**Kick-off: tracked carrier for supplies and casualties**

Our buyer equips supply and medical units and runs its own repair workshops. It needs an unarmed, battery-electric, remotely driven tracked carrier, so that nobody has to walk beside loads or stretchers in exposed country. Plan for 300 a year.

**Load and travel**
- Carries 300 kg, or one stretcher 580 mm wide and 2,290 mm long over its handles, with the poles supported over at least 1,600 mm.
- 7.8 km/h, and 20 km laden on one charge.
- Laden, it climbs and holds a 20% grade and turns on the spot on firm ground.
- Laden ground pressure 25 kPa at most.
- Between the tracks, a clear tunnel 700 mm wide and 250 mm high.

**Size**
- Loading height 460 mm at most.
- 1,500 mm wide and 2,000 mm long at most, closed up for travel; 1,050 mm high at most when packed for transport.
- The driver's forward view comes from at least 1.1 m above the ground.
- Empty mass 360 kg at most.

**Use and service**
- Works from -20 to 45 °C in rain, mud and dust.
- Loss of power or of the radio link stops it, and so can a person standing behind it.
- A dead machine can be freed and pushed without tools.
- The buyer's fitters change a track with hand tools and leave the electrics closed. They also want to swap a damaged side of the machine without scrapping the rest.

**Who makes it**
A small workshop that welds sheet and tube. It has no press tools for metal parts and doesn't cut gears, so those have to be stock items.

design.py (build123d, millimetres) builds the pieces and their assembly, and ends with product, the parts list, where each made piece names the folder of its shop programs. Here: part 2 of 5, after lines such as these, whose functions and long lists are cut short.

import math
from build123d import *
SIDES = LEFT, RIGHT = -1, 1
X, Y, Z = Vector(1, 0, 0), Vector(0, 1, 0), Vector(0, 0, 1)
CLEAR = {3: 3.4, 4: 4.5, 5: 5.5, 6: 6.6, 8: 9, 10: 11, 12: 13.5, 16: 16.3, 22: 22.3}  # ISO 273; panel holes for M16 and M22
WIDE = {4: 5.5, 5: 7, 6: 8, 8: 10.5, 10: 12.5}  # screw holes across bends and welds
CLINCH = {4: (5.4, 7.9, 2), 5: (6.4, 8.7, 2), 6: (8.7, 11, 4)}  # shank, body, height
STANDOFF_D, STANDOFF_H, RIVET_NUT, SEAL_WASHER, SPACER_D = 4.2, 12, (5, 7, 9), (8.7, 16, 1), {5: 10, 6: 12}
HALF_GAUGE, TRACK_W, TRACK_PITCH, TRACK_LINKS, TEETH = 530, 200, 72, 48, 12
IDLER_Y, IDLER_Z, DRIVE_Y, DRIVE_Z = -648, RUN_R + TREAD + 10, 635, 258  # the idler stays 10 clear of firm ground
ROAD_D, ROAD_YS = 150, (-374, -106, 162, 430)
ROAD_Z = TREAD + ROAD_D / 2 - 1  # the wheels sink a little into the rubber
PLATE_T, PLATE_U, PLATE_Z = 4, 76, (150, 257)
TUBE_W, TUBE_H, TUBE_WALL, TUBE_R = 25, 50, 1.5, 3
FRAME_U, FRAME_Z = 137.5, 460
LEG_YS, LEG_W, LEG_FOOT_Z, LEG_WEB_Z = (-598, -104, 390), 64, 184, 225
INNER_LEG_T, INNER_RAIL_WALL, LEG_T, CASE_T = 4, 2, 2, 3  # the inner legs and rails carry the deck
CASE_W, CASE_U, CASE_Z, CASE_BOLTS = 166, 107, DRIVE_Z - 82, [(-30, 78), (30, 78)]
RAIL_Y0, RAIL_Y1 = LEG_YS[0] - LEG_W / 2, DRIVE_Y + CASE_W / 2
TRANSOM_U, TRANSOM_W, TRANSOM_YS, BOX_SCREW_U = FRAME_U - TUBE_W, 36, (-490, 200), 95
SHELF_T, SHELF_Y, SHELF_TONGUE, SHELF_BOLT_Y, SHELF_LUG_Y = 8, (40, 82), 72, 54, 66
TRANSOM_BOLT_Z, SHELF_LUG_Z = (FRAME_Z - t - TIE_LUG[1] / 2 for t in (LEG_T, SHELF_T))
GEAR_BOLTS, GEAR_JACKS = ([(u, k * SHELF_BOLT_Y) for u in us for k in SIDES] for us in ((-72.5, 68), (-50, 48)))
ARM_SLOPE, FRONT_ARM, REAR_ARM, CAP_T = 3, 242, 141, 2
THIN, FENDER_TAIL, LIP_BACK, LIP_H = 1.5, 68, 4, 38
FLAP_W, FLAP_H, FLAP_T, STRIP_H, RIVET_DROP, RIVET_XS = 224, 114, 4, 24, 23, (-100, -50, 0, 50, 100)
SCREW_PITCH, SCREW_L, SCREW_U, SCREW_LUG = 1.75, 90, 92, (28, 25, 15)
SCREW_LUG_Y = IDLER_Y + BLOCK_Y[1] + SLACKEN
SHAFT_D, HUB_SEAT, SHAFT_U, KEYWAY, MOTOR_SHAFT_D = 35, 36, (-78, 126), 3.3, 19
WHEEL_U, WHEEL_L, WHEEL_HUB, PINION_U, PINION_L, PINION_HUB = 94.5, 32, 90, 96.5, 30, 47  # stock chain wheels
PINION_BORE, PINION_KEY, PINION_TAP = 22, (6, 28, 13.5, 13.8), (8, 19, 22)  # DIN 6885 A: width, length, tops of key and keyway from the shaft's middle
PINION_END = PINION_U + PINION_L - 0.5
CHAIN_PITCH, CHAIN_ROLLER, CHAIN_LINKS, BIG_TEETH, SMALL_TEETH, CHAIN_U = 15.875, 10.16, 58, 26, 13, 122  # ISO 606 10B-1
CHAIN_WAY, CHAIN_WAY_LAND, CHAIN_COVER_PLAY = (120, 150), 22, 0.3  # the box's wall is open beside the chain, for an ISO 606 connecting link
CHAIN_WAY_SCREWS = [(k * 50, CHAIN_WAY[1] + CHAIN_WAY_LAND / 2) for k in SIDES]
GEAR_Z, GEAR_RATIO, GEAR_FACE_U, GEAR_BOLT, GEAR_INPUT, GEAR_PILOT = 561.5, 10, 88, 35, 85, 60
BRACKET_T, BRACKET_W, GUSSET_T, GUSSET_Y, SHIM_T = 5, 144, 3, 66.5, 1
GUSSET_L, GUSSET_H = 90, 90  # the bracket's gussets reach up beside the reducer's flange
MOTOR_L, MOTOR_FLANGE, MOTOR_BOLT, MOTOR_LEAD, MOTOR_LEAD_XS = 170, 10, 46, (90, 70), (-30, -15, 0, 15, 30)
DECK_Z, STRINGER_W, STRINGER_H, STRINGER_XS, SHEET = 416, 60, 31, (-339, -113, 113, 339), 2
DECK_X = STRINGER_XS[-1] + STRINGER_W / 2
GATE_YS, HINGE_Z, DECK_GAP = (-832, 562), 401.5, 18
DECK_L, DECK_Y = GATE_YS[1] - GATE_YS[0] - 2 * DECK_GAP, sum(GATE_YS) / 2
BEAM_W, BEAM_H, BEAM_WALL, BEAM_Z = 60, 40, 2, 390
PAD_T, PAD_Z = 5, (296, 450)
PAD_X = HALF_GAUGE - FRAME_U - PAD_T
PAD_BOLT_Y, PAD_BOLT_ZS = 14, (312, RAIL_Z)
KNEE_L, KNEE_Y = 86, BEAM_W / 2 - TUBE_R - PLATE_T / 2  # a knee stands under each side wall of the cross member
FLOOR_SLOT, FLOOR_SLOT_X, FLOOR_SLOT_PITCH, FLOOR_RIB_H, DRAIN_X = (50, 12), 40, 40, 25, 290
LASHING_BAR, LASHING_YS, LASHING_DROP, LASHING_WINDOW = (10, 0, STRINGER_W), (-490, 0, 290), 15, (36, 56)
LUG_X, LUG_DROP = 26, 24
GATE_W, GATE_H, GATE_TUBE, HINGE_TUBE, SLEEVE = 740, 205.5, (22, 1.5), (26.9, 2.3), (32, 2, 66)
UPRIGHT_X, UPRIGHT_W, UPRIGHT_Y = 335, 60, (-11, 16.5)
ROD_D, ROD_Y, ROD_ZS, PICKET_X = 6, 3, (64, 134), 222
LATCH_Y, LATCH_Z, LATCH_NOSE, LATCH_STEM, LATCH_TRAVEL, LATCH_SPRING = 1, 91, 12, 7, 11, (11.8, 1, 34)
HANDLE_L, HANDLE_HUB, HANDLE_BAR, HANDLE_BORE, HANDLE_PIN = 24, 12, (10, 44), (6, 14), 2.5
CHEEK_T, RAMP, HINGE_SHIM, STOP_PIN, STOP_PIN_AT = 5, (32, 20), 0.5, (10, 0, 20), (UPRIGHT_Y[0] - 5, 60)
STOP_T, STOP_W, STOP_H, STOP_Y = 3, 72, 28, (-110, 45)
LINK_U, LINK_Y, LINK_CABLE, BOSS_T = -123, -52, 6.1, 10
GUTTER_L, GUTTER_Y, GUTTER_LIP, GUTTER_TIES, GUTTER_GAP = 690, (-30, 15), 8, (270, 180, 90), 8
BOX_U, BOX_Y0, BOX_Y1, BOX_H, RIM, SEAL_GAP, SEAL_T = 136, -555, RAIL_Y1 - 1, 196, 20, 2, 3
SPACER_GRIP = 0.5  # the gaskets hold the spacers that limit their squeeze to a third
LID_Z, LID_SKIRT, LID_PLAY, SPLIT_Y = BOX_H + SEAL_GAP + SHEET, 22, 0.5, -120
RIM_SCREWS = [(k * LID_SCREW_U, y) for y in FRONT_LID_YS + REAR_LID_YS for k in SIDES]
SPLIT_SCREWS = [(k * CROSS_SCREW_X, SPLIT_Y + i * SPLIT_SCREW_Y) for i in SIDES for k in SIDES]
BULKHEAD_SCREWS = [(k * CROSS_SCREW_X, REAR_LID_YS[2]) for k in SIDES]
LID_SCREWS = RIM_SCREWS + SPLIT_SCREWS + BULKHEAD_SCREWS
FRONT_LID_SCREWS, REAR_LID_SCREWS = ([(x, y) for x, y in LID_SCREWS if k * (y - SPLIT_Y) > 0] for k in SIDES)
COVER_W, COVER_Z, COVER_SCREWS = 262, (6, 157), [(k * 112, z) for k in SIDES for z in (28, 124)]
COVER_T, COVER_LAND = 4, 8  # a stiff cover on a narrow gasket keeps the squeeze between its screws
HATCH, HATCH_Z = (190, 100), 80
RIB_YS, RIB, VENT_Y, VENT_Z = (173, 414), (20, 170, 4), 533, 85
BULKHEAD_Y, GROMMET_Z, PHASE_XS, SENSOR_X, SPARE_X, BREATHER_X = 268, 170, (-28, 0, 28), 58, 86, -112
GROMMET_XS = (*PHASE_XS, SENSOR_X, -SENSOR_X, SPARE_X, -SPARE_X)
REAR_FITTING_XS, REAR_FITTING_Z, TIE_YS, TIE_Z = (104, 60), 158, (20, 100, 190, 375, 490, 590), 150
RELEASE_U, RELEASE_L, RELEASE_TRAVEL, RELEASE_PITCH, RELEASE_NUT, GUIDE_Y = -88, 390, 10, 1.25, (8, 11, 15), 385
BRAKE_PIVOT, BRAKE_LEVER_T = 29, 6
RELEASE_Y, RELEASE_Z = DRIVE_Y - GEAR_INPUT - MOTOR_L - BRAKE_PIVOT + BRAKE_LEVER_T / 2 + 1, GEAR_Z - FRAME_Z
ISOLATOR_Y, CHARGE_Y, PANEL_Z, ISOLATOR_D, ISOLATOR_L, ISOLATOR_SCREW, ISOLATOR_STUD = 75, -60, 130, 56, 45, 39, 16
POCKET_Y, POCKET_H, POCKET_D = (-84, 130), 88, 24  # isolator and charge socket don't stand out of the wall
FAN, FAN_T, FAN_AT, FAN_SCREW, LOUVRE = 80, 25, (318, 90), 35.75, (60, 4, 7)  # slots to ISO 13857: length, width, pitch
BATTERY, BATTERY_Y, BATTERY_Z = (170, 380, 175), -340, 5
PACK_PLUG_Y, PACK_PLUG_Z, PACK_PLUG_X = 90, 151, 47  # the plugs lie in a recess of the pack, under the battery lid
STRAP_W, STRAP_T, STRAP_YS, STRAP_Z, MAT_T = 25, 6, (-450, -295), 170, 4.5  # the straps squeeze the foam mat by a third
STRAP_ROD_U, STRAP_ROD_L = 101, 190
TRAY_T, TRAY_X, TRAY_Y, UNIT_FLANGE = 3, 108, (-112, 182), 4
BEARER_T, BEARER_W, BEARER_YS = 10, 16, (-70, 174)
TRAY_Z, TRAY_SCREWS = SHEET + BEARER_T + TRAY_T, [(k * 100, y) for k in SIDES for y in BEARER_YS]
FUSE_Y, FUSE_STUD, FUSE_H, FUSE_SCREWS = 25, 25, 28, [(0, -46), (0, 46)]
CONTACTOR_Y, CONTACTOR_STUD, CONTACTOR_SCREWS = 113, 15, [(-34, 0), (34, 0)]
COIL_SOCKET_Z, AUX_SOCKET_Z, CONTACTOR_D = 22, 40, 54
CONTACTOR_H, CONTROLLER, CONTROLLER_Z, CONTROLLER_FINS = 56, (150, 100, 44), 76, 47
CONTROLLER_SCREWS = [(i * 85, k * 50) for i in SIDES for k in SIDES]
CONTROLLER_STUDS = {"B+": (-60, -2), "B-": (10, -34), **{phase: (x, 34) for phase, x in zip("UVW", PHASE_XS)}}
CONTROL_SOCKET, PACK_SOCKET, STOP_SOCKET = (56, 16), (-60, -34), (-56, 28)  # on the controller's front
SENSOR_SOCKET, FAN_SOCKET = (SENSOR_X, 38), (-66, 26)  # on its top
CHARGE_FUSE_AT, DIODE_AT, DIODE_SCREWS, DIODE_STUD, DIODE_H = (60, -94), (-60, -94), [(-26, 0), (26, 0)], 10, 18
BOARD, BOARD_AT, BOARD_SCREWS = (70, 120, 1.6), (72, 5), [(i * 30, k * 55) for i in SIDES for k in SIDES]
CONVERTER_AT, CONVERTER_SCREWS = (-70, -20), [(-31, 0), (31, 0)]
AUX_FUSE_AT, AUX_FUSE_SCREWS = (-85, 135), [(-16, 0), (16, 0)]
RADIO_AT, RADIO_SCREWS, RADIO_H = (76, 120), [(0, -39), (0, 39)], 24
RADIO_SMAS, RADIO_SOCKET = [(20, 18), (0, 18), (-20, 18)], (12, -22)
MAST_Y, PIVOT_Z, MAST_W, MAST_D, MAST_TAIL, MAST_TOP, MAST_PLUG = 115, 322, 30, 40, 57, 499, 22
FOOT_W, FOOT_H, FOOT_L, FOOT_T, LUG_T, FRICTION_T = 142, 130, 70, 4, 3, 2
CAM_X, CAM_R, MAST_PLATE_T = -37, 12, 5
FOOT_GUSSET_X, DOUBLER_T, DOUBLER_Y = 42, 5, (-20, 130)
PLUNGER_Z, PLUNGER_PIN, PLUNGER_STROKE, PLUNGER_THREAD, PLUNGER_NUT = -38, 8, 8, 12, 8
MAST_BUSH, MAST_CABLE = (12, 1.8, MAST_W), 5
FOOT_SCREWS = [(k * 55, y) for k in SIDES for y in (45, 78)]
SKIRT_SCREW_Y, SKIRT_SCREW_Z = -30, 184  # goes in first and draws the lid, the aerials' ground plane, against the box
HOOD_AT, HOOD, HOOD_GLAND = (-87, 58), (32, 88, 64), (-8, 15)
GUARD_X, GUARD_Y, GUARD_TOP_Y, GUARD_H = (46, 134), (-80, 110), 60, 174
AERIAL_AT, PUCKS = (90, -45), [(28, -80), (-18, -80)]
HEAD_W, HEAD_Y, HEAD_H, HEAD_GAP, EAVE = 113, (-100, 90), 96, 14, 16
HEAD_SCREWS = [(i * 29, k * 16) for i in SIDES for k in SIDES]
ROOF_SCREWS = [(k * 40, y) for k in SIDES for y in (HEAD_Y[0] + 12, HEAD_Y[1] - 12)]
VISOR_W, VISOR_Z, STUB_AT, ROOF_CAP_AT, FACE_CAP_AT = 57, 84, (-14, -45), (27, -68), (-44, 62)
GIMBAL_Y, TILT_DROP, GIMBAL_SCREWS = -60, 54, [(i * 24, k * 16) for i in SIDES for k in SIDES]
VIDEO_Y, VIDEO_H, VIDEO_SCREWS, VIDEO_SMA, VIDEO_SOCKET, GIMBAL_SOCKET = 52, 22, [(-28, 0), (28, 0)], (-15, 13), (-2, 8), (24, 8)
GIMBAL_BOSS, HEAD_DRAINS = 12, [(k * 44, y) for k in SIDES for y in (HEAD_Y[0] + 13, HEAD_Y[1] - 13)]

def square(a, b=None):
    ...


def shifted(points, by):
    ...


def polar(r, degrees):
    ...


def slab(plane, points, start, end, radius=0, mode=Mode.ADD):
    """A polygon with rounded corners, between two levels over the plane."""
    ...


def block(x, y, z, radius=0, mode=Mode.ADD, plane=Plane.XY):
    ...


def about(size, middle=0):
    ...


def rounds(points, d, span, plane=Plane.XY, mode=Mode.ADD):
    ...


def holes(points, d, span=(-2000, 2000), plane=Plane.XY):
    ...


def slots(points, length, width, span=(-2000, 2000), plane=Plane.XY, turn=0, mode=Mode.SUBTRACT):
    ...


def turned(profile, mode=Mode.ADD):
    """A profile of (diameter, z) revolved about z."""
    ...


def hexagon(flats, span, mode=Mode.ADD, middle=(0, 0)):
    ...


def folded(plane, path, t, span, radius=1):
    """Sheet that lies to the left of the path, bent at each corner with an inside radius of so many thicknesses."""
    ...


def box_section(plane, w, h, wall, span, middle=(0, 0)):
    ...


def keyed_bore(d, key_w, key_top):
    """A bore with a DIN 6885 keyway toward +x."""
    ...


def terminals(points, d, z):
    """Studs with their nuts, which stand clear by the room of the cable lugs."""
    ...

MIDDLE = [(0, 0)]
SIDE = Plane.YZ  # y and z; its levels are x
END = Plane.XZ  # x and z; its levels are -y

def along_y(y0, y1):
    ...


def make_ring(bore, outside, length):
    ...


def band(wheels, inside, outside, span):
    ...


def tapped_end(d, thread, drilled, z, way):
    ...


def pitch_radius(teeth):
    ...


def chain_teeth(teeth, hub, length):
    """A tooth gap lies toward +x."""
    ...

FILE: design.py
def make_chain_pinion():
    with BuildPart() as pinion:
        chain_teeth(SMALL_TEETH, PINION_HUB, PINION_L)
        keyed_bore(PINION_BORE, PINION_KEY[0], PINION_KEY[3])
    return pinion.part


def make_chain():
    rise, big, small = GEAR_Z - DRIVE_Z, pitch_radius(BIG_TEETH), pitch_radius(SMALL_TEETH)
    low = [Vector(polar(big, 360 * k / BIG_TEETH - 90)) for k in range(BIG_TEETH // 4 + 2)]
    high = [Vector(polar(small, 90 - 360 * k / SMALL_TEETH)) + (0, rise) for k in range(SMALL_TEETH // 4 + 1)]
    free = CHAIN_LINKS // 2 + 2 - len(low) - len(high)
    half = [*low, *high, *[low[-1] + (high[-1] - low[-1]) * (k / free) for k in range(1, free)]]
    with BuildPart() as chain:
        for k in SIDES:
            band([(0, 0, big), (0, rise, small)], -7, 7, about(3.3, k * 6.55))  # the link plates
        rounds(sorted({(round(k * roller.X, 3), roller.Y) for roller in half for k in SIDES}), CHAIN_ROLLER, about(9.8), SIDE)
    return chain.part


def reducer_output(play=0):
    return [(0, 14 - play), (70 + play, 14 - play), (70 + play, 26 + play), (35 + play, 26 + play), (35 + play, 50 - play), (70 + play, 50 - play),
            (70 + play, 72 + play), (35 + play, 72 + play), (35 + play, PINION_U), (0, PINION_U)]


def make_reducer_case():
    """Its origin is where the shafts cross: the output along z, the motor toward x."""
    with BuildPart() as case:
        block(about(90), about(90), about(90), 8)
        rounds(MIDDLE, 84, (45, 76))
        block(about(92), about(92), (76, GEAR_FACE_U), 8)
        rounds(MIDDLE, GEAR_PILOT, (GEAR_FACE_U, GEAR_FACE_U + 4))
        rounds(MIDDLE, 80, (45, 73), SIDE)
        block(about(120), about(120), (73, GEAR_INPUT), 10, plane=SIDE)
        turned(reducer_output(0.1), Mode.SUBTRACT)
        holes(MIDDLE, 74, (-15, 15))
        holes(MIDDLE, 20.1, (30, GEAR_INPUT), SIDE)
        holes(MIDDLE, 36.1, (41.9, 80.1), SIDE)
        holes(MIDDLE, 95, (GEAR_INPUT - 3, GEAR_INPUT), SIDE)
        holes(square(GEAR_BOLT), 8, (76, GEAR_FACE_U))
        holes(square(MOTOR_BOLT), 8, (73, GEAR_INPUT), SIDE)
    return case.part


def make_reducer_output():
    with BuildPart() as output:
        turned(reducer_output())
        rounds(MIDDLE, PINION_BORE - 0.02, (PINION_U, PINION_END))
        slots([(0, (PINION_U + PINION_END) / 2)], PINION_KEY[1], PINION_KEY[0], (5, PINION_KEY[2]), SIDE, 90, Mode.ADD)  # the key is drawn as part of the shaft
        tapped_end(*PINION_TAP, PINION_END, -1)
    return output.part


def make_reducer_input():
    """Clamp hub and bevel pinion; z counts from the motor's flange."""
    with BuildPart() as hub:
        turned([(MOTOR_SHAFT_D, 5), (36, 5), (36, 43), (20, 43), (20, 51), (26, 51), (18, 67), (0, 67), (0, 41), (MOTOR_SHAFT_D, 41)])
    return hub.part


def make_motor_stator():
    back, high = MOTOR_LEAD
    with BuildPart() as stator:
        rounds(MIDDLE, 102, (-MOTOR_L, 0))
        with BuildSketch(Plane.XY.offset(-MOTOR_L)):
            with PolarLocations(53, 24, 7.5):
                Rectangle(8, 3)
        extrude(amount=MOTOR_L - 25)
        block(about(120), about(120), (-MOTOR_FLANGE, 0), 10)
        rounds(MIDDLE, 95, (0, 2.8))
        block(about(72), (34, high + 12), (-back, -30))
        turned([(0, 3), (19.1, 3), (19.1, -24.9), (65, -24.9), (65, -145.1), (19.1, -145.1), (19.1, -MOTOR_L), (0, -MOTOR_L)], Mode.SUBTRACT)
        holes(square(MOTOR_BOLT), CLEAR[8], (-MOTOR_FLANGE, 0))
    return stator.part


def make_motor_rotor():
    """Shaft, magnet drum, and the brake's disc on the tail."""
    with BuildPart() as rotor:
        rounds(MIDDLE, MOTOR_SHAFT_D, (-MOTOR_L - 20, 40))
        rounds(MIDDLE, 64, (-145, -25))
        rounds(MIDDLE, 76, (-MOTOR_L - 12, -MOTOR_L - 5))
    return rotor.part


def make_motor_brake():
    with BuildPart() as brake:
        turned([(20, 0), (100, 0), (100, -46), (92, -50), (0, -50), (0, -22), (20, -22), (20, -12.2), (78, -12.2), (78, -4.8), (20, -4.8)])
        for k in SIDES:
            holes([(0, -BRAKE_PIVOT)], 5.1, about(12.2, k * 50), END)
    return brake.part


def make_brake_lever():
    """The brake's hand release, about its pivot; the brake's own springs return it."""
    with BuildPart() as lever:
        rounds(MIDDLE, 114, about(BRAKE_LEVER_T))
        block((RELEASE_U, 0), about(12), about(BRAKE_LEVER_T))
        block(about(20, RELEASE_U), about(30), about(BRAKE_LEVER_T), 3)
        holes(MIDDLE, 102)
        block((7, 60), about(120), about(BRAKE_LEVER_T), mode=Mode.SUBTRACT)
        for k in SIDES:
            rounds(MIDDLE, 5, about(12, k * 50), END)
    return lever.part


def make_release_guide():
    with BuildPart() as guide:
        block((SHEET - BOX_U - RELEASE_U, 12), about(24), (0, RIB[2]))
        fillet(guide.edges().filter_by(Axis.Z).group_by(Axis.X)[-1], 8)
        holes(MIDDLE, CLEAR[8])
    return guide.part


def make_star_knob():
    with BuildPart() as knob:
        turned([(8, 0), (18, 0), (18, 12), (40, 16), (40, 23), (34, 26), (0, 26), (0, 20), (8, 20)])
        holes([polar(23, 60 * k) for k in range(6)], 14)
    return knob.part


def make_gear_bracket():
    """The reducer's pilot takes the pull of the chain."""
    high, outer, half = GEAR_Z - FRAME_Z - SHEET - SHIM_T, GEAR_FACE_U + BRACKET_T, BRACKET_W / 2
    with BuildPart() as bracket:
        folded(END, [(-86, 0), (outer, 0), (outer, high + 50)], BRACKET_T, about(BRACKET_W), 1.5)
        for k in SIDES:
            slab(SIDE, [(k * (half + 1), BRACKET_T + GUSSET_H + 3), (k * (half + 1), high + 51), (k * 48, high + 51)], 0, outer, mode=Mode.SUBTRACT)
        block((-58, 45), about(76), (0, BRACKET_T), 15, Mode.SUBTRACT)
        holes(GEAR_BOLTS, 10)
        holes(GEAR_JACKS, 8)
        holes([(0, high)], GEAR_PILOT + 0.3, plane=SIDE)
        holes(shifted(square(GEAR_BOLT), (0, high)), CLEAR[8], plane=SIDE)
    return bracket.part


def make_gusset(length, height):
    """Stands in the corner between y and z, clear of the bend."""
    with BuildPart() as gusset:
        slab(SIDE, [(8, 0), (length, 0), (length, 5), (5, height), (0, height), (0, 8)], *about(GUSSET_T))
    return gusset.part


def make_chain_shim():
    """The jack screws lift the bracket, and as many are slid in as leave the chain a little slack; its screws keep their full thread with eight."""
    with BuildPart() as shim:
        block((-12, 16), about(BRACKET_W), (0, SHIM_T), 3)
        slots([(-18, k * SHELF_BOLT_Y) for k in SIDES], 46, 10)
    return shim.part


# Deck and gates

def make_cross_member():
    with BuildPart() as beam:
        box_section(SIDE, BEAM_W, BEAM_H, BEAM_WALL, about(2 * PAD_X))
        holes([(k * DRAIN_X, 0) for k in SIDES], 8, (-BEAM_H, 0))  # vents and drains
    return beam.part


def make_end_bar():
    with BuildPart() as bar:
        box_section(SIDE, TUBE_H, TUBE_W, TUBE_WALL, about(2 * DECK_X))
        holes(MIDDLE, 6, (-TUBE_W, 0))  # vent and drain
    return bar.part


def make_stringer():
    half, seat = STRINGER_W / 2, BEAM_Z + BEAM_H / 2 - DECK_Z
    notches = [about(BEAM_W + 0.4, y - DECK_Y) for y in LEG_YS] + [about(2 * TUBE_H + 0.4, k * DECK_L / 2) for k in SIDES]
    with BuildPart() as stringer:
        folded(END, [(half, -STRINGER_H), (half, 0), (-half, 0), (-half, -STRINGER_H)], THIN, about(DECK_L))
        for notch in notches:
            block(about(2 * STRINGER_W), notch, (-2 * STRINGER_H, seat), mode=Mode.SUBTRACT)
    return stringer.part


def make_outer_stringer():
    """Straps hook on to bars that lie under its windows."""
    with BuildPart() as stringer:
        add(make_stringer())
        for y in LASHING_YS:
            block(about(LASHING_WINDOW[0]), about(LASHING_WINDOW[1], y - DECK_Y), (-THIN, 0), 12, Mode.SUBTRACT)
        holes([(y - DECK_Y, -LASHING_DROP) for y in LASHING_YS], LASHING_BAR[0] + 0.2, plane=SIDE)
    return stringer.part


def make_floor_rib(bay):
    with BuildPart() as rib:
        block((0, bay[1] - bay[0]), (-FLOOR_RIB_H, 0), about(SHEET), plane=SIDE)
    return rib.part


def make_floor_panel():
    bars = [-DECK_L / 2 + 20, *[y - DECK_Y for y in LEG_YS], DECK_L / 2 - 20]
    with BuildPart() as panel:
        block(about(STRINGER_XS[1] - STRINGER_XS[0] - STRINGER_W), about(DECK_L - 16), (0, THIN), 2)
        for a, b in zip(bars, bars[1:]):
            count = int((b - a - BEAM_W) // FLOOR_SLOT_PITCH)
            slots([(i * FLOOR_SLOT_X, (a + b) / 2 + (k - (count - 1) / 2) * FLOOR_SLOT_PITCH) for k in range(count) for i in SIDES], *FLOOR_SLOT)
    return panel.part


def make_deck_pad():
    with BuildPart() as pad:
        block(about(BEAM_W + 12), [z - BEAM_Z for z in PAD_Z], about(PAD_T), 6, plane=SIDE)
        holes([(k * PAD_BOLT_Y, z - BEAM_Z) for k in SIDES for z in PAD_BOLT_ZS], WIDE[10], plane=SIDE)
    return pad.part


def make_cable_gutter():
    """Shields the link from below and behind; the slots take its ties and drain it."""
    front, back = GUTTER_Y
    with BuildPart() as gutter:
        folded(SIDE, [(front, -THIN), (back, -THIN), (back, GUTTER_LIP)], THIN, about(GUTTER_L))
        slots([(k * x, i * 5) for x in GUTTER_TIES for k in SIDES for i in SIDES], 10, 3)
        for k in SIDES:  # room for the knees and their welds
            block(about(2 * (KNEE_L + GUTTER_GAP), k * PAD_X), about(BEAM_W + GUTTER_GAP, LEG_YS[1] - LINK_Y), (-THIN, 0), 3, Mode.SUBTRACT)
    return gutter.part


def make_knee():
    with BuildPart() as knee:
        slab(END, [(0, 0), (-KNEE_L, 0), (-KNEE_L, -3), (-5, -42), (0, -42)], *about(PLATE_T))
    return knee.part


def make_tow_lug():
    with BuildPart() as lug:
        slab(SIDE, [(-32, 0), (32, 0), (32, -LUG_DROP), (-12, -LUG_DROP)], *about(PAD_T))
        fillet(lug.edges().filter_by(Axis.X).group_by(Axis.Z)[0], 10)
        holes([(16, -LUG_DROP / 2)], 11, plane=SIDE)
    return lug.part


def make_gate_stop():
    """A channel under the end bar, deepest at its edge, whose tail is welded to the stringer."""
    half, (tail, tip) = STOP_W / 2, STOP_Y
    with BuildPart() as stop:
        folded(END, [(half, -STOP_H), (half, 0), (-half, 0), (-half, -STOP_H)], STOP_T, along_y(tail, tip), 1.5)
        slab(SIDE, [(tail, 0), (tail, -18), (-DECK_GAP - TUBE_H, -STOP_H), (0, -STOP_H), (tip, -18), (tip, 0)], *about(STOP_W), mode=Mode.INTERSECT)
    return stop.part


def make_gate_cheek(s):
    """Its ear is bent out to side s, as a ramp that pushes the bolt back when the gate is shut."""
    low, face, (ahead, out) = DECK_Z - STRINGER_H - HINGE_Z, CHEEK_T / 2, polar(*RAMP)
    with BuildPart() as cheek:
        slab(SIDE, [(18, low), (18, 108), (-26, 108), (-80, 15), (-80, low)], *about(CHEEK_T), 8)
        folded(Plane.XY, [(s * face, 0), (s * face, 24), (s * (face + out), 24 + ahead)][::s], CHEEK_T, (62, 108), 1.5)
        holes(MIDDLE, CLEAR[10], plane=SIDE)
        holes([(LATCH_Y, LATCH_Z)], LATCH_NOSE + 1, plane=SIDE)
        holes([STOP_PIN_AT], STOP_PIN[0] + 0.2, plane=SIDE)
    return cheek.part


def make_round_bar(d, wall, length):
    with BuildPart() as bar:
        rounds(MIDDLE, d, about(length))
        if wall:
            holes(MIDDLE, d - 2 * wall)
    return bar.part


def make_upright(s=0):
    """s: the side on which the latch bolt comes out; the middle one has none."""
    half, (inner, outer) = UPRIGHT_W / 2, UPRIGHT_Y
    with BuildPart() as upright:
        folded(Plane.XY, [(half, inner), (half, outer), (-half, outer), (-half, inner)], SHEET, (SLEEVE[0] / 2, GATE_H - GATE_TUBE[0] / 2))
        block(about(UPRIGHT_W - 4 * SHEET), (outer - SHEET, outer), (7, GATE_H))
        holes([(ROD_Y, z) for z in ROD_ZS], ROD_D + 0.3, plane=SIDE)
        if s:
            holes([(LATCH_Y, LATCH_Z)], LATCH_STEM + 0.5, plane=SIDE)
            holes([(LATCH_Y, LATCH_Z)], LATCH_NOSE + 0.5, about(half, s * half), SIDE)
    return upright.part


def make_latch_bolt():
    """z counts from the face of the upright on which the handle stops."""
    stop, nose, tip = SHEET + LATCH_TRAVEL, SHEET + LATCH_SPRING[2], UPRIGHT_W + LATCH_TRAVEL + 1
    spigot, length = HANDLE_BORE[0] - 0.05, HANDLE_BORE[1] - 1
    with BuildPart() as bolt:
        turned([(0, -length), (spigot - 1, -length), (spigot, 0.5 - length), (spigot, 0), (LATCH_STEM, 0), (LATCH_STEM, stop), (9, stop), (9, nose),
                (LATCH_NOSE, nose), (LATCH_NOSE, tip - 2), (LATCH_NOSE - 2, tip - 1), (LATCH_NOSE - 8, tip), (0, tip)])
        holes([(0, -HANDLE_BORE[1] / 2)], HANDLE_PIN, plane=SIDE)
    return bolt.part


def make_latch_handle():
    (bar, width), (bore, depth) = HANDLE_BAR, HANDLE_BORE
    with BuildPart() as handle:
        rounds([(0, bar / 2 - HANDLE_L)], bar, about(width), SIDE)
        fillet(handle.edges().filter_by(GeomType.CIRCLE), 3)
        turned([(bore, 0), (HANDLE_HUB, 0), (HANDLE_HUB, 2 - depth), (bar - 2, bar / 2 - HANDLE_L), (0, bar / 2 - HANDLE_L), (0, -depth), (bore, -depth)])
        holes([(0, -depth / 2)], HANDLE_PIN, plane=SIDE)
    return handle.part


def make_latch_spring():
    outer, wire, length = LATCH_SPRING
    return make_ring(outer - 2 * wire, outer, length)  # the coils are drawn as a sleeve


# Boxes

def make_tub(s):
    inner, outer = about(20, -s * BOX_U), about(20, s * BOX_U)
    floor, rim = (0, SHEET), (BOX_H - SHEET, BOX_H)
    with BuildPart() as tub:
        folded(END, [(RIM - BOX_U, BOX_H), (-BOX_U, BOX_H), (-BOX_U, 0), (BOX_U, 0), (BOX_U, BOX_H), (BOX_U - RIM, BOX_H)], SHEET, along_y(BOX_Y0, BOX_Y1))
        holes(RIM_SCREWS, CLINCH[5][0], rim)
        holes([(k * BOX_SCREW_U, y) for k in SIDES for y in TRANSOM_YS] + [(s * u, DRIVE_Y + y) for u, y in GEAR_BOLTS + GEAR_JACKS], 10, floor)
        holes([(k * STRAP_ROD_U, y) for k in SIDES for y in STRAP_YS], CLINCH[5][0], floor)
        holes([(s * LINK_U, LINK_Y)], 10, floor)
        block(about(2 * (BOX_U - CASE_U - CASE_T), s * BOX_U), about(CHAIN_WAY[0], DRIVE_Y), (0, 14), mode=Mode.SUBTRACT)  # the chain's way
        block(about(CHAIN_WAY[0], DRIVE_Y), (0, CHAIN_WAY[1]), outer, 6, Mode.SUBTRACT, SIDE)
        holes(shifted(CHAIN_WAY_SCREWS, (DRIVE_Y, 0)), CLINCH[5][0], outer, SIDE)
        slots([(VENT_Y + 12 * k, VENT_Z) for k in (-1, 0, 1)], 50, 7, inner, SIDE, 90)
        block(POCKET_Y, about(POCKET_H - 2 * SHEET, PANEL_Z), outer, 4, Mode.SUBTRACT, SIDE)
        slots([(FAN_AT[0] + k * LOUVRE[2], FAN_AT[1]) for k in range(-5, 6)], *LOUVRE[:2], outer, SIDE, 90)
        holes(shifted(square(FAN_SCREW), FAN_AT), CLEAR[4], outer, SIDE)
        if s == LEFT:
            holes([(SKIRT_SCREW_Y, SKIRT_SCREW_Z)], CLINCH[5][0], inner, SIDE)
    return tub.part


def make_gland_boss():
    with BuildPart() as boss:
        block((2 * SHEET - BOX_U - LINK_U, 12), about(28), (0, BOSS_T), 3)
        holes(MIDDLE, 12)
    return boss.part


def make_switch_pocket():
    """z points into the box from the outside of its wall; x runs along the box."""
    half, floor = POCKET_H / 2, POCKET_D + SHEET
    with BuildPart() as pocket:
        folded(SIDE, [(half, SHEET), (half, floor), (-half, floor), (-half, SHEET)], SHEET, POCKET_Y)
        holes([(ISOLATOR_Y, 0)], ISOLATOR_D + 1)
        holes([(ISOLATOR_Y + k * ISOLATOR_SCREW, 0) for k in SIDES], CLINCH[5][0])
        holes([(CHARGE_Y, 0)], CLEAR[22])
    return pocket.part


def make_pocket_end():
    with BuildPart() as end:
        block(about(POCKET_H), (SHEET, POCKET_D + SHEET), about(SHEET), plane=SIDE)
        fillet(end.edges().filter_by(Axis.X).group_by(Axis.Z)[-1], 2 * SHEET)
    return end.part


def make_fan():
    """Frame, hub and blades are drawn as one"""
    with BuildPart() as fan:
        block(about(FAN), about(FAN), (0, FAN_T), 4)
        holes(MIDDLE, FAN - 4)
        rounds(MIDDLE, 34, (0, FAN_T - 2))
        with BuildSketch(Plane.XY.offset(4)):
            with PolarLocations(27.5, 7):
                Rectangle(23, 2)
        extrude(amount=FAN_T - 8)
        holes(square(FAN_SCREW), CLEAR[4])
    return fan.part


def cross_wall(bottom=SHEET, flange=RIM):
    """A wall across the tub, with a flange toward -y at the height of the rim."""
    block(about(2 * (BOX_U - SHEET)), (bottom, BOX_H - SHEET), along_y(-SHEET, 0), SHEET, plane=END)
    block(about(2 * (BOX_U - RIM) + 0.6), (BOX_H - 2 * SHEET - 1, BOX_H), along_y(-SHEET, 0), mode=Mode.SUBTRACT, plane=END)  # the weld fills the bend reliefs
    folded(SIDE, [(0, BOX_H - RIM), (0, BOX_H), (-flange, BOX_H)], SHEET, about(2 * (BOX_U - RIM) - 0.6))


def make_front_wall():
    with BuildPart() as wall:
        cross_wall()
        block(about(HATCH[0]), about(HATCH[1], HATCH_Z), about(10), 10, Mode.SUBTRACT, END)
        holes(COVER_SCREWS, CLINCH[6][0], plane=END)
    return wall.part


def make_rear_wall(s):
    with BuildPart() as wall:
        cross_wall()
        holes([(s * RELEASE_U, RELEASE_Z)], RELEASE_NUT[1], plane=END)
        if s == LEFT:
            holes([(x, REAR_FITTING_Z) for x in REAR_FITTING_XS], CLEAR[22], plane=END)
        slots([(k * LOUVRE[2], VENT_Z) for k in range(-7, 8)], *LOUVRE[:2], plane=END, turn=90)  # air outlet
    return wall.part


def make_bulkhead():
    with BuildPart() as wall:
        cross_wall()
        holes([(x, GROMMET_Z) for x in (*GROMMET_XS, BREATHER_X)], CLEAR[16], plane=END)
        block(about(CONTROLLER[0]), about(CONTROLLER[1], CONTROLLER_Z), about(10), 3, Mode.SUBTRACT, END)
        holes(shifted(CONTROLLER_SCREWS, (0, CONTROLLER_Z)), CLINCH[5][0], plane=END)
        holes(shifted(BULKHEAD_SCREWS, (0, -BULKHEAD_Y)), CLINCH[5][0])
    return wall.part


def make_rim_bar():
    with BuildPart() as bar:
        cross_wall(BOX_H - RIM - SHEET, 2 * RIM)
        holes(shifted(SPLIT_SCREWS, (0, -SPLIT_Y - RIM)), CLINCH[5][0])
    return bar.part


def make_box_rib():
    with BuildPart() as rib:
        block(about(RIB[0]), about(RIB[1]), (0, RIB[2]), 2)
    return rib.part


def make_battery_stop():
    with BuildPart() as stop:
        block(about(BATTERY[0] - 40), (0, 25), about(RIB[2]), plane=END)
        fillet(stop.edges().filter_by(Axis.Y).group_by(Axis.Z)[-1], 6)
    return stop.part


def make_lid_gasket():
    bays = [(BOX_Y0 + RIM, SPLIT_Y - RIM), (SPLIT_Y + RIM, BULKHEAD_Y - RIM), (BULKHEAD_Y, BOX_Y1 - RIM)]
    with BuildPart() as gasket:
        block(about(2 * BOX_U - 4), (BOX_Y0 + 2, BOX_Y1 - 2), (0, SEAL_T), 3)
        for bay in bays:
            block(about(2 * (BOX_U - RIM)), bay, (0, SEAL_T), 3, Mode.SUBTRACT)
        holes(LID_SCREWS, SPACER_D[5] - SPACER_GRIP)
    return gasket.part


def lid(end_y, screws):
    """Skirts on both sides and at the box's end; its top is z = 0."""
    k = 1 if end_y > SPLIT_Y else -1
    half, end, split_y = BOX_U + LID_PLAY + SHEET, end_y + k * (LID_PLAY + SHEET), SPLIT_Y + k * LID_PLAY
    folded(END, [(half, -LID_SKIRT), (half, 0), (-half, 0), (-half, -LID_SKIRT)], SHEET, along_y(*sorted((split_y, end - k * 5))))
    folded(SIDE, [(end, -LID_SKIRT), (end, 0), (split_y, 0)][::k], SHEET, about(2 * half - 10))
    block(about(2 * half), about(SHEET, end - k * SHEET / 2), (-LID_SKIRT, -5))
    for i in SIDES:
        block(about(SHEET, i * (half - SHEET / 2)), about(4, end - k * 4.5), (-LID_SKIRT, -5))
    holes(screws, WIDE[5])


def make_battery_lid():
    with BuildPart() as part:
        lid(BOX_Y0, FRONT_LID_SCREWS)
    return part.part


def make_drive_lid():
    with BuildPart() as part:
        lid(BOX_Y1, REAR_LID_SCREWS)
    return part.part


def make_mast_lid():
    x, y = HOOD_AT
    with BuildPart() as part:
        lid(BOX_Y1, REAR_LID_SCREWS)
        holes([(a, MAST_Y + b) for a, b in FOOT_SCREWS], CLEAR[6])
        holes([AERIAL_AT, *PUCKS], CLEAR[16])
        holes([(SKIRT_SCREW_Y, SKIRT_SCREW_Z - LID_Z)], WIDE[5], about(20, BOX_U), SIDE)
        block(about(HOOD[0] - 6, x), about(50, y + HOOD_GLAND[0] / 2), about(10), 5, Mode.SUBTRACT)
    return part.part


def make_end_cover():
    with BuildPart() as cover:
        block(about(COVER_W), COVER_Z, (0, COVER_T), 3)
        holes(COVER_SCREWS, CLEAR[6])
    return cover.part


def make_cover_gasket():
    low, high = COVER_Z[0] + 2, COVER_Z[1] - 2
    with BuildPart() as gasket:
        block(about(COVER_W - 4), (low, high), (0, SEAL_T), 3)
        block(about(HATCH[0]), (low + COVER_LAND, high - COVER_LAND), (0, SEAL_T), 10, Mode.SUBTRACT)
        holes(COVER_SCREWS, SPACER_D[6] - SPACER_GRIP)
    return gasket.part


def make_battery():
    w, length, h = BATTERY
    with BuildPart() as battery:
        block(about(w), (0, h), about(length), 4, plane=END)
        block(about(w - 30), (PACK_PLUG_Y, length), (PACK_PLUG_Z - 22, h), mode=Mode.SUBTRACT)
        for k in SIDES:
            block(about(26.2, k * 14.1), about(44, PACK_PLUG_Y), about(25.4, PACK_PLUG_Z), mode=Mode.SUBTRACT)  # SB175
            block(about(14, k * 13), (PACK_PLUG_Y - 23, PACK_PLUG_Y - 10), about(4, PACK_PLUG_Z))
            block(about(7.4, PACK_PLUG_X + k * 4.2), about(16, PACK_PLUG_Y), about(8.6, PACK_PLUG_Z), mode=Mode.SUBTRACT)  # XT60
        block(about(7.3, -PACK_PLUG_X), about(12, PACK_PLUG_Y), about(7.3, PACK_PLUG_Z), mode=Mode.SUBTRACT)  # Micro-Fit 2x2
        block(about(70), about(2, -length / 2), about(36, HATCH_Z), mode=Mode.SUBTRACT)  # display of the management board
        for y in STRAP_YS:
            block(about(w), about(STRAP_W + 2, y - BATTERY_Y), (STRAP_Z - BATTERY_Z, h), mode=Mode.SUBTRACT)
        slots([(0, 35 - length / 2), (0, 0)], 100, 26, (h - 20, h))  # grips
    return battery.part


def make_battery_mat():
    with BuildPart() as mat:
        block(about(BATTERY[0] - 4), about(BATTERY[1] - 4), (0, MAT_T), 8)
        block(about(BATTERY[0] - 44), about(BATTERY[1] - 44), (0, MAT_T), 8, Mode.SUBTRACT)
    return mat.part


def make_battery_strap():
    with BuildPart() as strap:
        block(about(2 * STRAP_ROD_U + 22), about(STRAP_W), (0, STRAP_T), 5)
        holes([(k * STRAP_ROD_U, 0) for k in SIDES], 6)
    return strap.part


# Electrics

def unit_screws(s):
    both = shifted(FUSE_SCREWS, (0, FUSE_Y)) + shifted(CONTACTOR_SCREWS, (0, CONTACTOR_Y)) + shifted(AUX_FUSE_SCREWS, CHARGE_FUSE_AT) + shifted(DIODE_SCREWS, DIODE_AT)
    return both + (shifted(CONVERTER_SCREWS, CONVERTER_AT) + shifted(AUX_FUSE_SCREWS, AUX_FUSE_AT) + shifted(RADIO_SCREWS, RADIO_AT)) * (s == LEFT)


def make_plate_bearer():
    with BuildPart() as bearer:
        block(about(2 * TRAY_X), about(BEARER_W), (0, BEARER_T), 3)
        holes(sorted({(x, 0) for x, _ in TRAY_SCREWS}), 5)
    return bearer.part


def make_equipment_plate(s):
    with BuildPart() as plate:
        block(about(2 * TRAY_X), TRAY_Y, (0, TRAY_T), 6)
        holes(TRAY_SCREWS, 6)
        holes(unit_screws(s), CLINCH[4][0])
        if s == LEFT:
            holes(shifted(BOARD_SCREWS, BOARD_AT), STANDOFF_D)
    return plate.part


def mounting_flange(w, length, screws, d=4):
    block(about(w), about(length), (0, UNIT_FLANGE), 4)
    holes(screws, CLEAR[d])


def socket(middle, size, top, depth):
    block(about(size[0] + 0.4, middle[0]), about(size[1] + 0.4, middle[1]), (top - depth, top), mode=Mode.SUBTRACT)


def make_controller():
    """Its flange seals the bulkhead's window: the terminals stay dry, and the fins stand in the fan's air."""
    w, h, depth = CONTROLLER
    with BuildPart() as controller:
        mounting_flange(w + 36, h + 24, CONTROLLER_SCREWS, 5)
        block(about(w), about(h), (0, depth), 5)
        with BuildSketch():
            with GridLocations(0, 8.5, 1, 12):
                Rectangle(w - 4, 1.6)
        extrude(amount=-CONTROLLER_FINS)
        terminals(list(CONTROLLER_STUDS.values()), 6, depth)
        socket(CONTROL_SOCKET, (9.8, 5.7), depth, 5)  # JST XH 3
        socket(PACK_SOCKET, (12.3, 5.7), depth, 5)  # JST XH 4
        socket(STOP_SOCKET, (6.9, 6.9), depth, 6)  # Micro-Fit 2x2
        for (x, z), size in ((SENSOR_SOCKET, (10.3, 7.3, 6)), (FAN_SOCKET, (7.7, 6.1, 5))):  # Micro-Fit 2x3, JST XH 2
            block(about(size[0], x), (h / 2 - size[2], h / 2), about(size[1], z), mode=Mode.SUBTRACT)
    return controller.part

def make_contactor():
    with BuildPart() as contactor:
        mounting_flange(80, 30, CONTACTOR_SCREWS)
        rounds(MIDDLE, CONTACTOR_D, (0, CONTACTOR_H))
        block(about(14), (0, CONTACTOR_D / 2 + 1), (12, 48))
        for z, w in ((COIL_SOCKET_Z, 4.3), (AUX_SOCKET_Z, 7.3)):  # Micro-Fit 2 and 2x2
            block(about(w), (CONTACTOR_D / 2 - 5, CONTACTOR_D), about(7.3, z), mode=Mode.SUBTRACT)
        terminals([(0, k * CONTACTOR_STUD) for k in SIDES], 8, CONTACTOR_H)
    return contactor.part


def make_main_fuse():
    with BuildPart() as fuse:
        mounting_flange(28, 104, FUSE_SCREWS)
        block(about(28), about(78), (0, FUSE_H), 4)
        block(about(18), about(22), (FUSE_H, FUSE_H + 10), 2)
        terminals([(0, k * FUSE_STUD) for k in SIDES], 8, FUSE_H)
    return fuse.part


def make_aux_fuse():
    with BuildPart() as fuse:
        mounting_flange(44, 14, AUX_FUSE_SCREWS)
        block(about(16), about(30), (0, 30), 3)
    return fuse.part


def make_charge_diode():
    with BuildPart() as diode:
        mounting_flange(64, 16, DIODE_SCREWS)
        block(about(40), about(28), (0, DIODE_H), 3)
        terminals([(k * DIODE_STUD, 0) for k in SIDES], 4, DIODE_H)
    return diode.part


def make_converter():
    with BuildPart() as converter:
        mounting_flange(74, 60, CONVERTER_SCREWS)
        block(about(50), about(74), (0, 24), 3)
        with BuildSketch(Plane.XY.offset(24)):
            with GridLocations(8, 0, 6, 1):
                Rectangle(2, 70)
        extrude(amount=7)
    return converter.part


def make_radio():
    with BuildPart() as radio:
        mounting_flange(40, 90, RADIO_SCREWS)
        block(about(62), about(66), (0, RADIO_H), 4)
        holes(RADIO_SMAS, 8.4, (RADIO_H - 4, RADIO_H))
        socket(RADIO_SOCKET, (12.3, 5.7), RADIO_H, 5)  # JST XH 4
    return radio.part


def make_vehicle_board():
    with BuildPart() as board:
        block(about(BOARD[0]), about(BOARD[1]), (0, BOARD[2]))
        holes(BOARD_SCREWS, 3.2)
    return board.part


def make_isolator():
    """z points into the box from the outside of its wall."""
    with BuildPart() as isolator:
        block(about(2 * ISOLATOR_SCREW + 14), about(68), (-4, 0), 10)
        rounds(MIDDLE, ISOLATOR_D, (-10, ISOLATOR_L))
        block(about(14), about(52), (-24, -10), 5)  # the knob is drawn as part of the case, as is the stop button's
        terminals([(k * ISOLATOR_STUD, 0) for k in SIDES], 8, ISOLATOR_L)
        holes([(k * ISOLATOR_SCREW, 0) for k in SIDES], CLEAR[5])
    return isolator.part


def make_fitting(thread, length, head):
    """A round part for one hole in a panel: its head's profile stands on z = 0."""
    with BuildPart() as fitting:
        turned([(0, -length), (thread, -length), (thread, 0), *head, (0, head[-1][1])])
    return fitting.part


def make_dome(d, h, thread, length):
    with BuildPart() as dome:
        rounds(MIDDLE, d, (0, h))
        fillet(dome.edges().sort_by(Axis.Z)[-1], 0.7 * h)
        rounds(MIDDLE, thread, (-length, 0))
    return dome.part


def make_aerial_base():
    return make_fitting(16, 10, [(44, 0), (44, 14), (34, 21)])


def make_aerial_socket():
    with BuildPart() as part:
        turned([(0, 0), (20, 0), (20, 14), (16, 14), (16, 20), (21, 20), (21, 38), (18, 38), (18, 42), (25, 42), (25, 51), (0, 51)])
    return part.part


def make_aerial_rod():
    with BuildPart() as rod:
        turned([(0, 0), (26, 0), (19, 70), (0, 70)])
        fillet(rod.edges().sort_by(Axis.Z)[-1], 7)
    return rod.part


# Mast

def make_mast_foot():
    """Its origin is under the pivot. The back stops the mast upright, the floor of the notch stops it folded."""
    back, pivot = MAST_D / 2, PIVOT_Z - LID_Z
    with BuildPart() as foot:
        folded(SIDE, [(back, FOOT_H), (back, 0), (back + FOOT_L, 0)], FOOT_T, about(FOOT_W))
        fillet(foot.edges().filter_by(Axis.Y).group_by(Axis.Z)[-1], 8)
        block(about(MAST_W + 2), (0, 2 * back), (pivot - back, FOOT_H), mode=Mode.SUBTRACT)
        holes(FOOT_SCREWS, CLEAR[6])
    return foot.part


def make_mast_lug():
    with BuildPart() as lug:
        block((-18, MAST_D / 2), (PLUNGER_Z - 18, 18), about(LUG_T), plane=SIDE)
        fillet(lug.edges().filter_by(Axis.X).group_by(Axis.Y)[0], 12)
        holes(MIDDLE, 8.4, plane=SIDE)
        holes([(0, PLUNGER_Z)], CLEAR[16], plane=SIDE)
    return lug.part


def make_foot_doubler():
    with BuildPart() as plate:
        block(about(2 * (BOX_U - RIM) - 8), DOUBLER_Y, (-DOUBLER_T, 0), 6)
        holes(FOOT_SCREWS, CLINCH[6][0])
    return plate.part


def make_mast():
    with BuildPart() as mast:
        box_section(Plane.XY, MAST_W, MAST_D, THIN, (-MAST_TAIL, MAST_TOP))
        holes(MIDDLE, MAST_BUSH[0] + 0.1, plane=SIDE)
        holes([(0, PLUNGER_Z)], PLUNGER_PIN + 0.8, (0, MAST_W), SIDE)
    return mast.part


def make_mast_plate():
    with BuildPart() as plate:
        block(about(76), about(52), (0, MAST_PLATE_T), 6)
        holes(HEAD_SCREWS, 5)
        holes(MIDDLE, 24)
    return plate.part


def make_mast_plug():
    w, d = MAST_W - 2 * THIN - 0.3, MAST_D - 2 * THIN - 0.3
    with BuildPart() as plug:
        with BuildSketch():
            RectangleRounded(MAST_W, MAST_D - 1, 5)
        extrude(amount=-MAST_PLUG, taper=8)
        block(about(w), about(d), (0, 15), 3)
        block(about(w - 6), about(d - 6), (8 - MAST_PLUG, 15), 3, Mode.SUBTRACT)
        turned([(0, 0), (MAST_CABLE, 0), (MAST_CABLE, 3 - MAST_PLUG), (MAST_CABLE + 4, -MAST_PLUG), (0, -MAST_PLUG)], Mode.SUBTRACT)
    return plug.part


def make_plunger_body():
    with BuildPart() as body:
        rounds(MIDDLE, 16, (-PLUNGER_THREAD, 0))
        hexagon(19, (0, 6))
        holes(MIDDLE, PLUNGER_PIN + 0.1)
        holes(MIDDLE, 11.2, (-6, PLUNGER_STROKE - 4))
    return body.part


def make_plunger_pin():
    """Pin, spring collar and knob."""
    tip = -PLUNGER_THREAD - PLUNGER_STROKE
    with BuildPart() as pin:
        turned([(0, tip), (PLUNGER_PIN - 2, tip), (PLUNGER_PIN, tip + 1), (PLUNGER_PIN, -6), (11, -6), (11, -4), (PLUNGER_PIN, -4), (PLUNGER_PIN, 6.5),
                (18, 6.5), (18, 18), (31, 23), (31, 26), (22, 29), (0, 29)])
    return pin.part


def make_clamp_rod():
    """Its origin is the middle of the lever's pin."""
    with BuildPart() as rod:
        rounds(MIDDLE, 8, (0, 70))
        rounds(MIDDLE, 10, about(16), END)
    return rod.part


def make_clamp_lever():
    """The cam's crown lies just past the saddle, so that the closed lever stays closed."""
    with BuildPart() as lever:
        slab(END, [(-6, -8), (-2, -30), (-4, -60), (2, -90), (10, -90), (5, -60), (7, -30), (7, -8)], *about(16), 3)
        rounds([(1, 0.2)], 2 * CAM_R, about(16), END)
        slab(END, [(-4.2, -4.2), (20, -4.2), (20, 20), (-4.2, 20)], *about(8.4), mode=Mode.SUBTRACT)
        holes(MIDDLE, 10.1, plane=END)
    return lever.part


def make_cable_hood():
    w, length, h = HOOD
    with BuildPart() as hood:
        folded(SIDE, [(length / 2, 0), (length / 2, h), (-length / 2, h), (-length / 2, 0)], SHEET, about(w - 2 * SHEET))
    return hood.part


def make_hood_side(gland):
    with BuildPart() as side:
        block(about(HOOD[1]), (0, HOOD[2]), about(SHEET), plane=SIDE)
        fillet(side.edges().filter_by(Axis.X).group_by(Axis.Z)[-1], 2 * SHEET)
        if gland:
            holes([HOOD_GLAND], CLEAR[16], plane=SIDE)
    return side.part


def guard_outline(foot=0):
    return [(GUARD_Y[1], foot), (GUARD_TOP_Y, GUARD_H), (GUARD_Y[0], GUARD_H)]


def make_guard_roof():
    with BuildPart() as roof:
        folded(SIDE, guard_outline(0.6), SHEET, about(GUARD_X[1] - GUARD_X[0] - 2 * SHEET))
    return roof.part


def make_guard_side(window):
    with BuildPart() as side:
        slab(SIDE, [*guard_outline(), (GUARD_Y[0], 0)], *about(SHEET))
        fillet(side.edges().filter_by(Axis.X).group_by(Axis.Z)[-1].sort_by(Axis.Y)[-1], 2 * SHEET)
        if window:
            block((GUARD_Y[0] + 35, GUARD_TOP_Y - 10), (30, GUARD_H - 12), about(10), 10, Mode.SUBTRACT, SIDE)
    return side.part


def make_head():
    half, (front, back), side = HEAD_W / 2, HEAD_Y, HEAD_H - HEAD_GAP
    with BuildPart() as head:
        folded(SIDE, [(front + RIM, HEAD_H), (front, HEAD_H), (front, 0), (back, 0), (back, HEAD_H), (back - RIM, HEAD_H)], SHEET, about(HEAD_W - 10))
        folded(END, [(-half, side), (-half, 0), (half, 0), (half, side)], SHEET, along_y(front + 5, back - 5))
        for k, y in zip(SIDES, HEAD_Y):
            block(about(HEAD_W), about(SHEET, y - k * SHEET / 2), (5, HEAD_H - 5))
            block(about(SHEET, k * (half - SHEET / 2)), (front + SHEET + 0.5, back - SHEET - 0.5), (5, side))
        holes(ROOF_SCREWS, CLINCH[4][0], (HEAD_H - SHEET, HEAD_H))
        holes(HEAD_SCREWS, CLEAR[5], (0, SHEET))
        holes([(0, 0), (0, GIMBAL_Y)], CLEAR[16], (0, SHEET))
        holes(HEAD_DRAINS, 6, (0, SHEET))
        holes(shifted(GIMBAL_SCREWS, (0, GIMBAL_Y)) + shifted(VIDEO_SCREWS, (0, VIDEO_Y)), CLEAR[3], (0, SHEET))
        holes([FACE_CAP_AT], 10, about(10, -front), END)
        slots([(0, VISOR_Z - 12)], VISOR_W - 12, 8, about(10, -front), END)  # air inlet under the visor
    return head.part


def make_head_roof():
    half, (out, down) = HEAD_W / 2 + 1, polar(EAVE, -65)
    with BuildPart() as roof:
        folded(END, [(half + out, down), (half, 0), (-half, 0), (-half - out, down)], SHEET, along_y(HEAD_Y[0], HEAD_Y[1] + EAVE))
        holes(ROOF_SCREWS, WIDE[4])
        holes([STUB_AT], CLEAR[16])
        holes([ROOF_CAP_AT], 10)
    return roof.part


def make_visor():
    out, down = polar(38, -150)
    with BuildPart() as visor:
        folded(SIDE, [(out, down), (0, 0), (0, 11)], SHEET, about(VISOR_W))
    return visor.part


def make_video_transmitter():
    with BuildPart() as unit:
        block(about(76), about(32), (0, VIDEO_H), 3)
        holes(VIDEO_SCREWS, 3, (0, 7))
        holes([VIDEO_SMA], 8.4, (12, 16), END)  # SMA
        holes([VIDEO_SOCKET, GIMBAL_SOCKET], 8.4, (VIDEO_H - 7, VIDEO_H))  # M8 sockets
    return unit.part


def make_gimbal_base():
    with BuildPart() as base:
        block(about(60), about(48), (-6, 0), 5)
        rounds(MIDDLE, 30, (-18, 0))
        turned([(0, -7.9), (20.1, -7.9), (20.1, -14.1), (8.1, -14.1), (8.1, -18), (0, -18)], Mode.SUBTRACT)
        holes(GIMBAL_SCREWS, 3)
        rounds(MIDDLE, 15, (0, GIMBAL_BOSS))  # the lead is potted in a boss that stands above the head's floor
    return base.part


def make_gimbal_yoke():
    with BuildPart() as yoke:
        turned([(0, -8), (20, -8), (20, -14), (8, -14), (8, -18.5), (30, -18.5), (30, -27), (0, -27)])
        block(about(46), (-TILT_DROP - 4, -26), about(24), 4, plane=END)
        rounds([(0, -TILT_DROP)], 34, about(46), SIDE)
        block(about(35), about(60), (-90, -31), mode=Mode.SUBTRACT)
        holes([(0, -TILT_DROP)], 16.1, about(42.2), SIDE)
    return yoke.part


def make_gimbal_camera():
    with BuildPart() as camera:
        block(about(34), about(38), about(34), 13, plane=SIDE)
        rounds(MIDDLE, 16, about(42), SIDE)
        rounds(MIDDLE, 18, (0, 22), END)
        holes(MIDDLE, 14, (20, 22), END)
    return camera.part


def make_gimbal_lens():
    with BuildPart() as lens:
        rounds(MIDDLE, 14, (20, 21.5), END)
    return lens.part


# Where the copies stand. The left unit's come first.

def at(x, y, z, way=Z, across=None):
    """A place whose z points along way, and its x along across."""
    return Location(Plane((x, y, z), across if across is not None else Y if abs(way.X) > 0.5 else X, way))


def unit(s, u, y, z, way=Z, across=None):
    return at(s * (HALF_GAUGE + u), y, z, way, across)


def in_box(s, x, y, z, way=Z, across=None):
    return at(s * HALF_GAUGE + x, y, FRAME_Z + z, way, across)


def both_ends(wheels, u):
    return [wheel * at(0, 0, k * u, k * Z) for wheel in wheels for k in SIDES]


ROAD_WHEELS = [unit(s, 0, y, ROAD_Z, X) for s in SIDES for y in ROAD_YS]
IDLERS = [unit(s, 0, IDLER_Y, IDLER_Z, X, Z) for s in SIDES]
SCREWS = [at(s * HALF_GAUGE + k * SCREW_U, SCREW_LUG_Y, IDLER_Z, Y, k * X) for s in SIDES for k in SIDES]
SHAFTS = [unit(s, 0, DRIVE_Y, DRIVE_Z, s * X, -Z) for s in SIDES]
UCFS = [shaft * at(0, 0, k * (PLATE_U - PLATE_T), -k * Z) for shaft in SHAFTS for k in SIDES]
OUTPUTS = [unit(s, 0, DRIVE_Y, GEAR_Z, s * X, Z) for s in SIDES]
BRACKETS = [in_box(s, 0, DRIVE_Y, SHEET + SHIM_T, Z, s * X) for s in SIDES]
MOTORS = [unit(s, 0, DRIVE_Y - GEAR_INPUT, GEAR_Z, Y, -X) for s in SIDES]
BRAKES = [unit(s, 0, DRIVE_Y - GEAR_INPUT - MOTOR_L, GEAR_Z, Y, s * X) for s in SIDES]
RELEASES = [unit(s, RELEASE_U, 0, GEAR_Z, Y, s * X) for s in SIDES]
FRONTS = [unit(s, 0, RAIL_Y0, FRAME_Z, Z, -X) * Rot(-ARM_SLOPE, 0, 0) for s in SIDES]
REARS = [unit(s, 0, RAIL_Y1, FRAME_Z) * Rot(-ARM_SLOPE, 0, 0) for s in SIDES]
ARMS = [end for front, rear in zip(FRONTS, REARS) for end in ((front, FRONT_ARM), (rear, REAR_ARM))]
LIPS = [root * at(0, length - LIP_BACK, -RIVET_DROP, Y, -X) for root, length in ARMS]
FRAME_LUGS = [(TRANSOM_U, y, TRANSOM_BOLT_Z) for y in TRANSOM_YS] + [(CASE_U, DRIVE_Y + k * SHELF_LUG_Y, SHELF_LUG_Z) for k in SIDES]
GATES = [at(0, y, HINGE_Z, Z, k * X) for k, y in zip(SIDES, GATE_YS)]
LATCHES = [gate * at(k * (UPRIGHT_X - UPRIGHT_W / 2), LATCH_Y, LATCH_Z, k * X) for gate in GATES for k in SIDES]
COVERS = [in_box(s, 0, BOX_Y0, 0, -Y) for s in SIDES]
POCKETS = [in_box(s, s * BOX_U, 0, PANEL_Z, -s * X) for s in SIDES]
ISOLATORS = [in_box(s, s * (BOX_U - POCKET_D), ISOLATOR_Y, PANEL_Z, -s * X) for s in SIDES]
FANS = [in_box(s, s * (BOX_U - SHEET), *FAN_AT, -s * X) for s in SIDES]
CHARGERS = [in_box(s, s * (BOX_U - POCKET_D), CHARGE_Y, PANEL_Z, s * X) for s in SIDES]
REAR_FITTINGS = [in_box(LEFT, x, BOX_Y1, REAR_FITTING_Z, Y) for x in REAR_FITTING_XS]
CONTROLLERS = [in_box(s, 0, BULKHEAD_Y - SHEET, CONTROLLER_Z, -Y) for s in SIDES]
CHAIN_WAYS = [unit(s, BOX_U, DRIVE_Y + y, FRAME_Z + z, s * X) for s in SIDES for y, z in CHAIN_WAY_SCREWS]
STRAP_RODS = [in_box(s, k * STRAP_ROD_U, y, 0) for s in SIDES for y in STRAP_YS for k in SIDES]
BREATHERS = [in_box(s, BREATHER_X, BULKHEAD_Y, GROMMET_Z, Y) for s in SIDES]
LID_AERIALS = [in_box(LEFT, x, y, LID_Z) for x, y in (AERIAL_AT, *PUCKS)]
FOOT, MAST, CABLE_HOOD = in_box(LEFT, 0, MAST_Y, LID_Z), in_box(LEFT, 0, MAST_Y, PIVOT_Z), in_box(LEFT, *HOOD_AT, LID_Z)
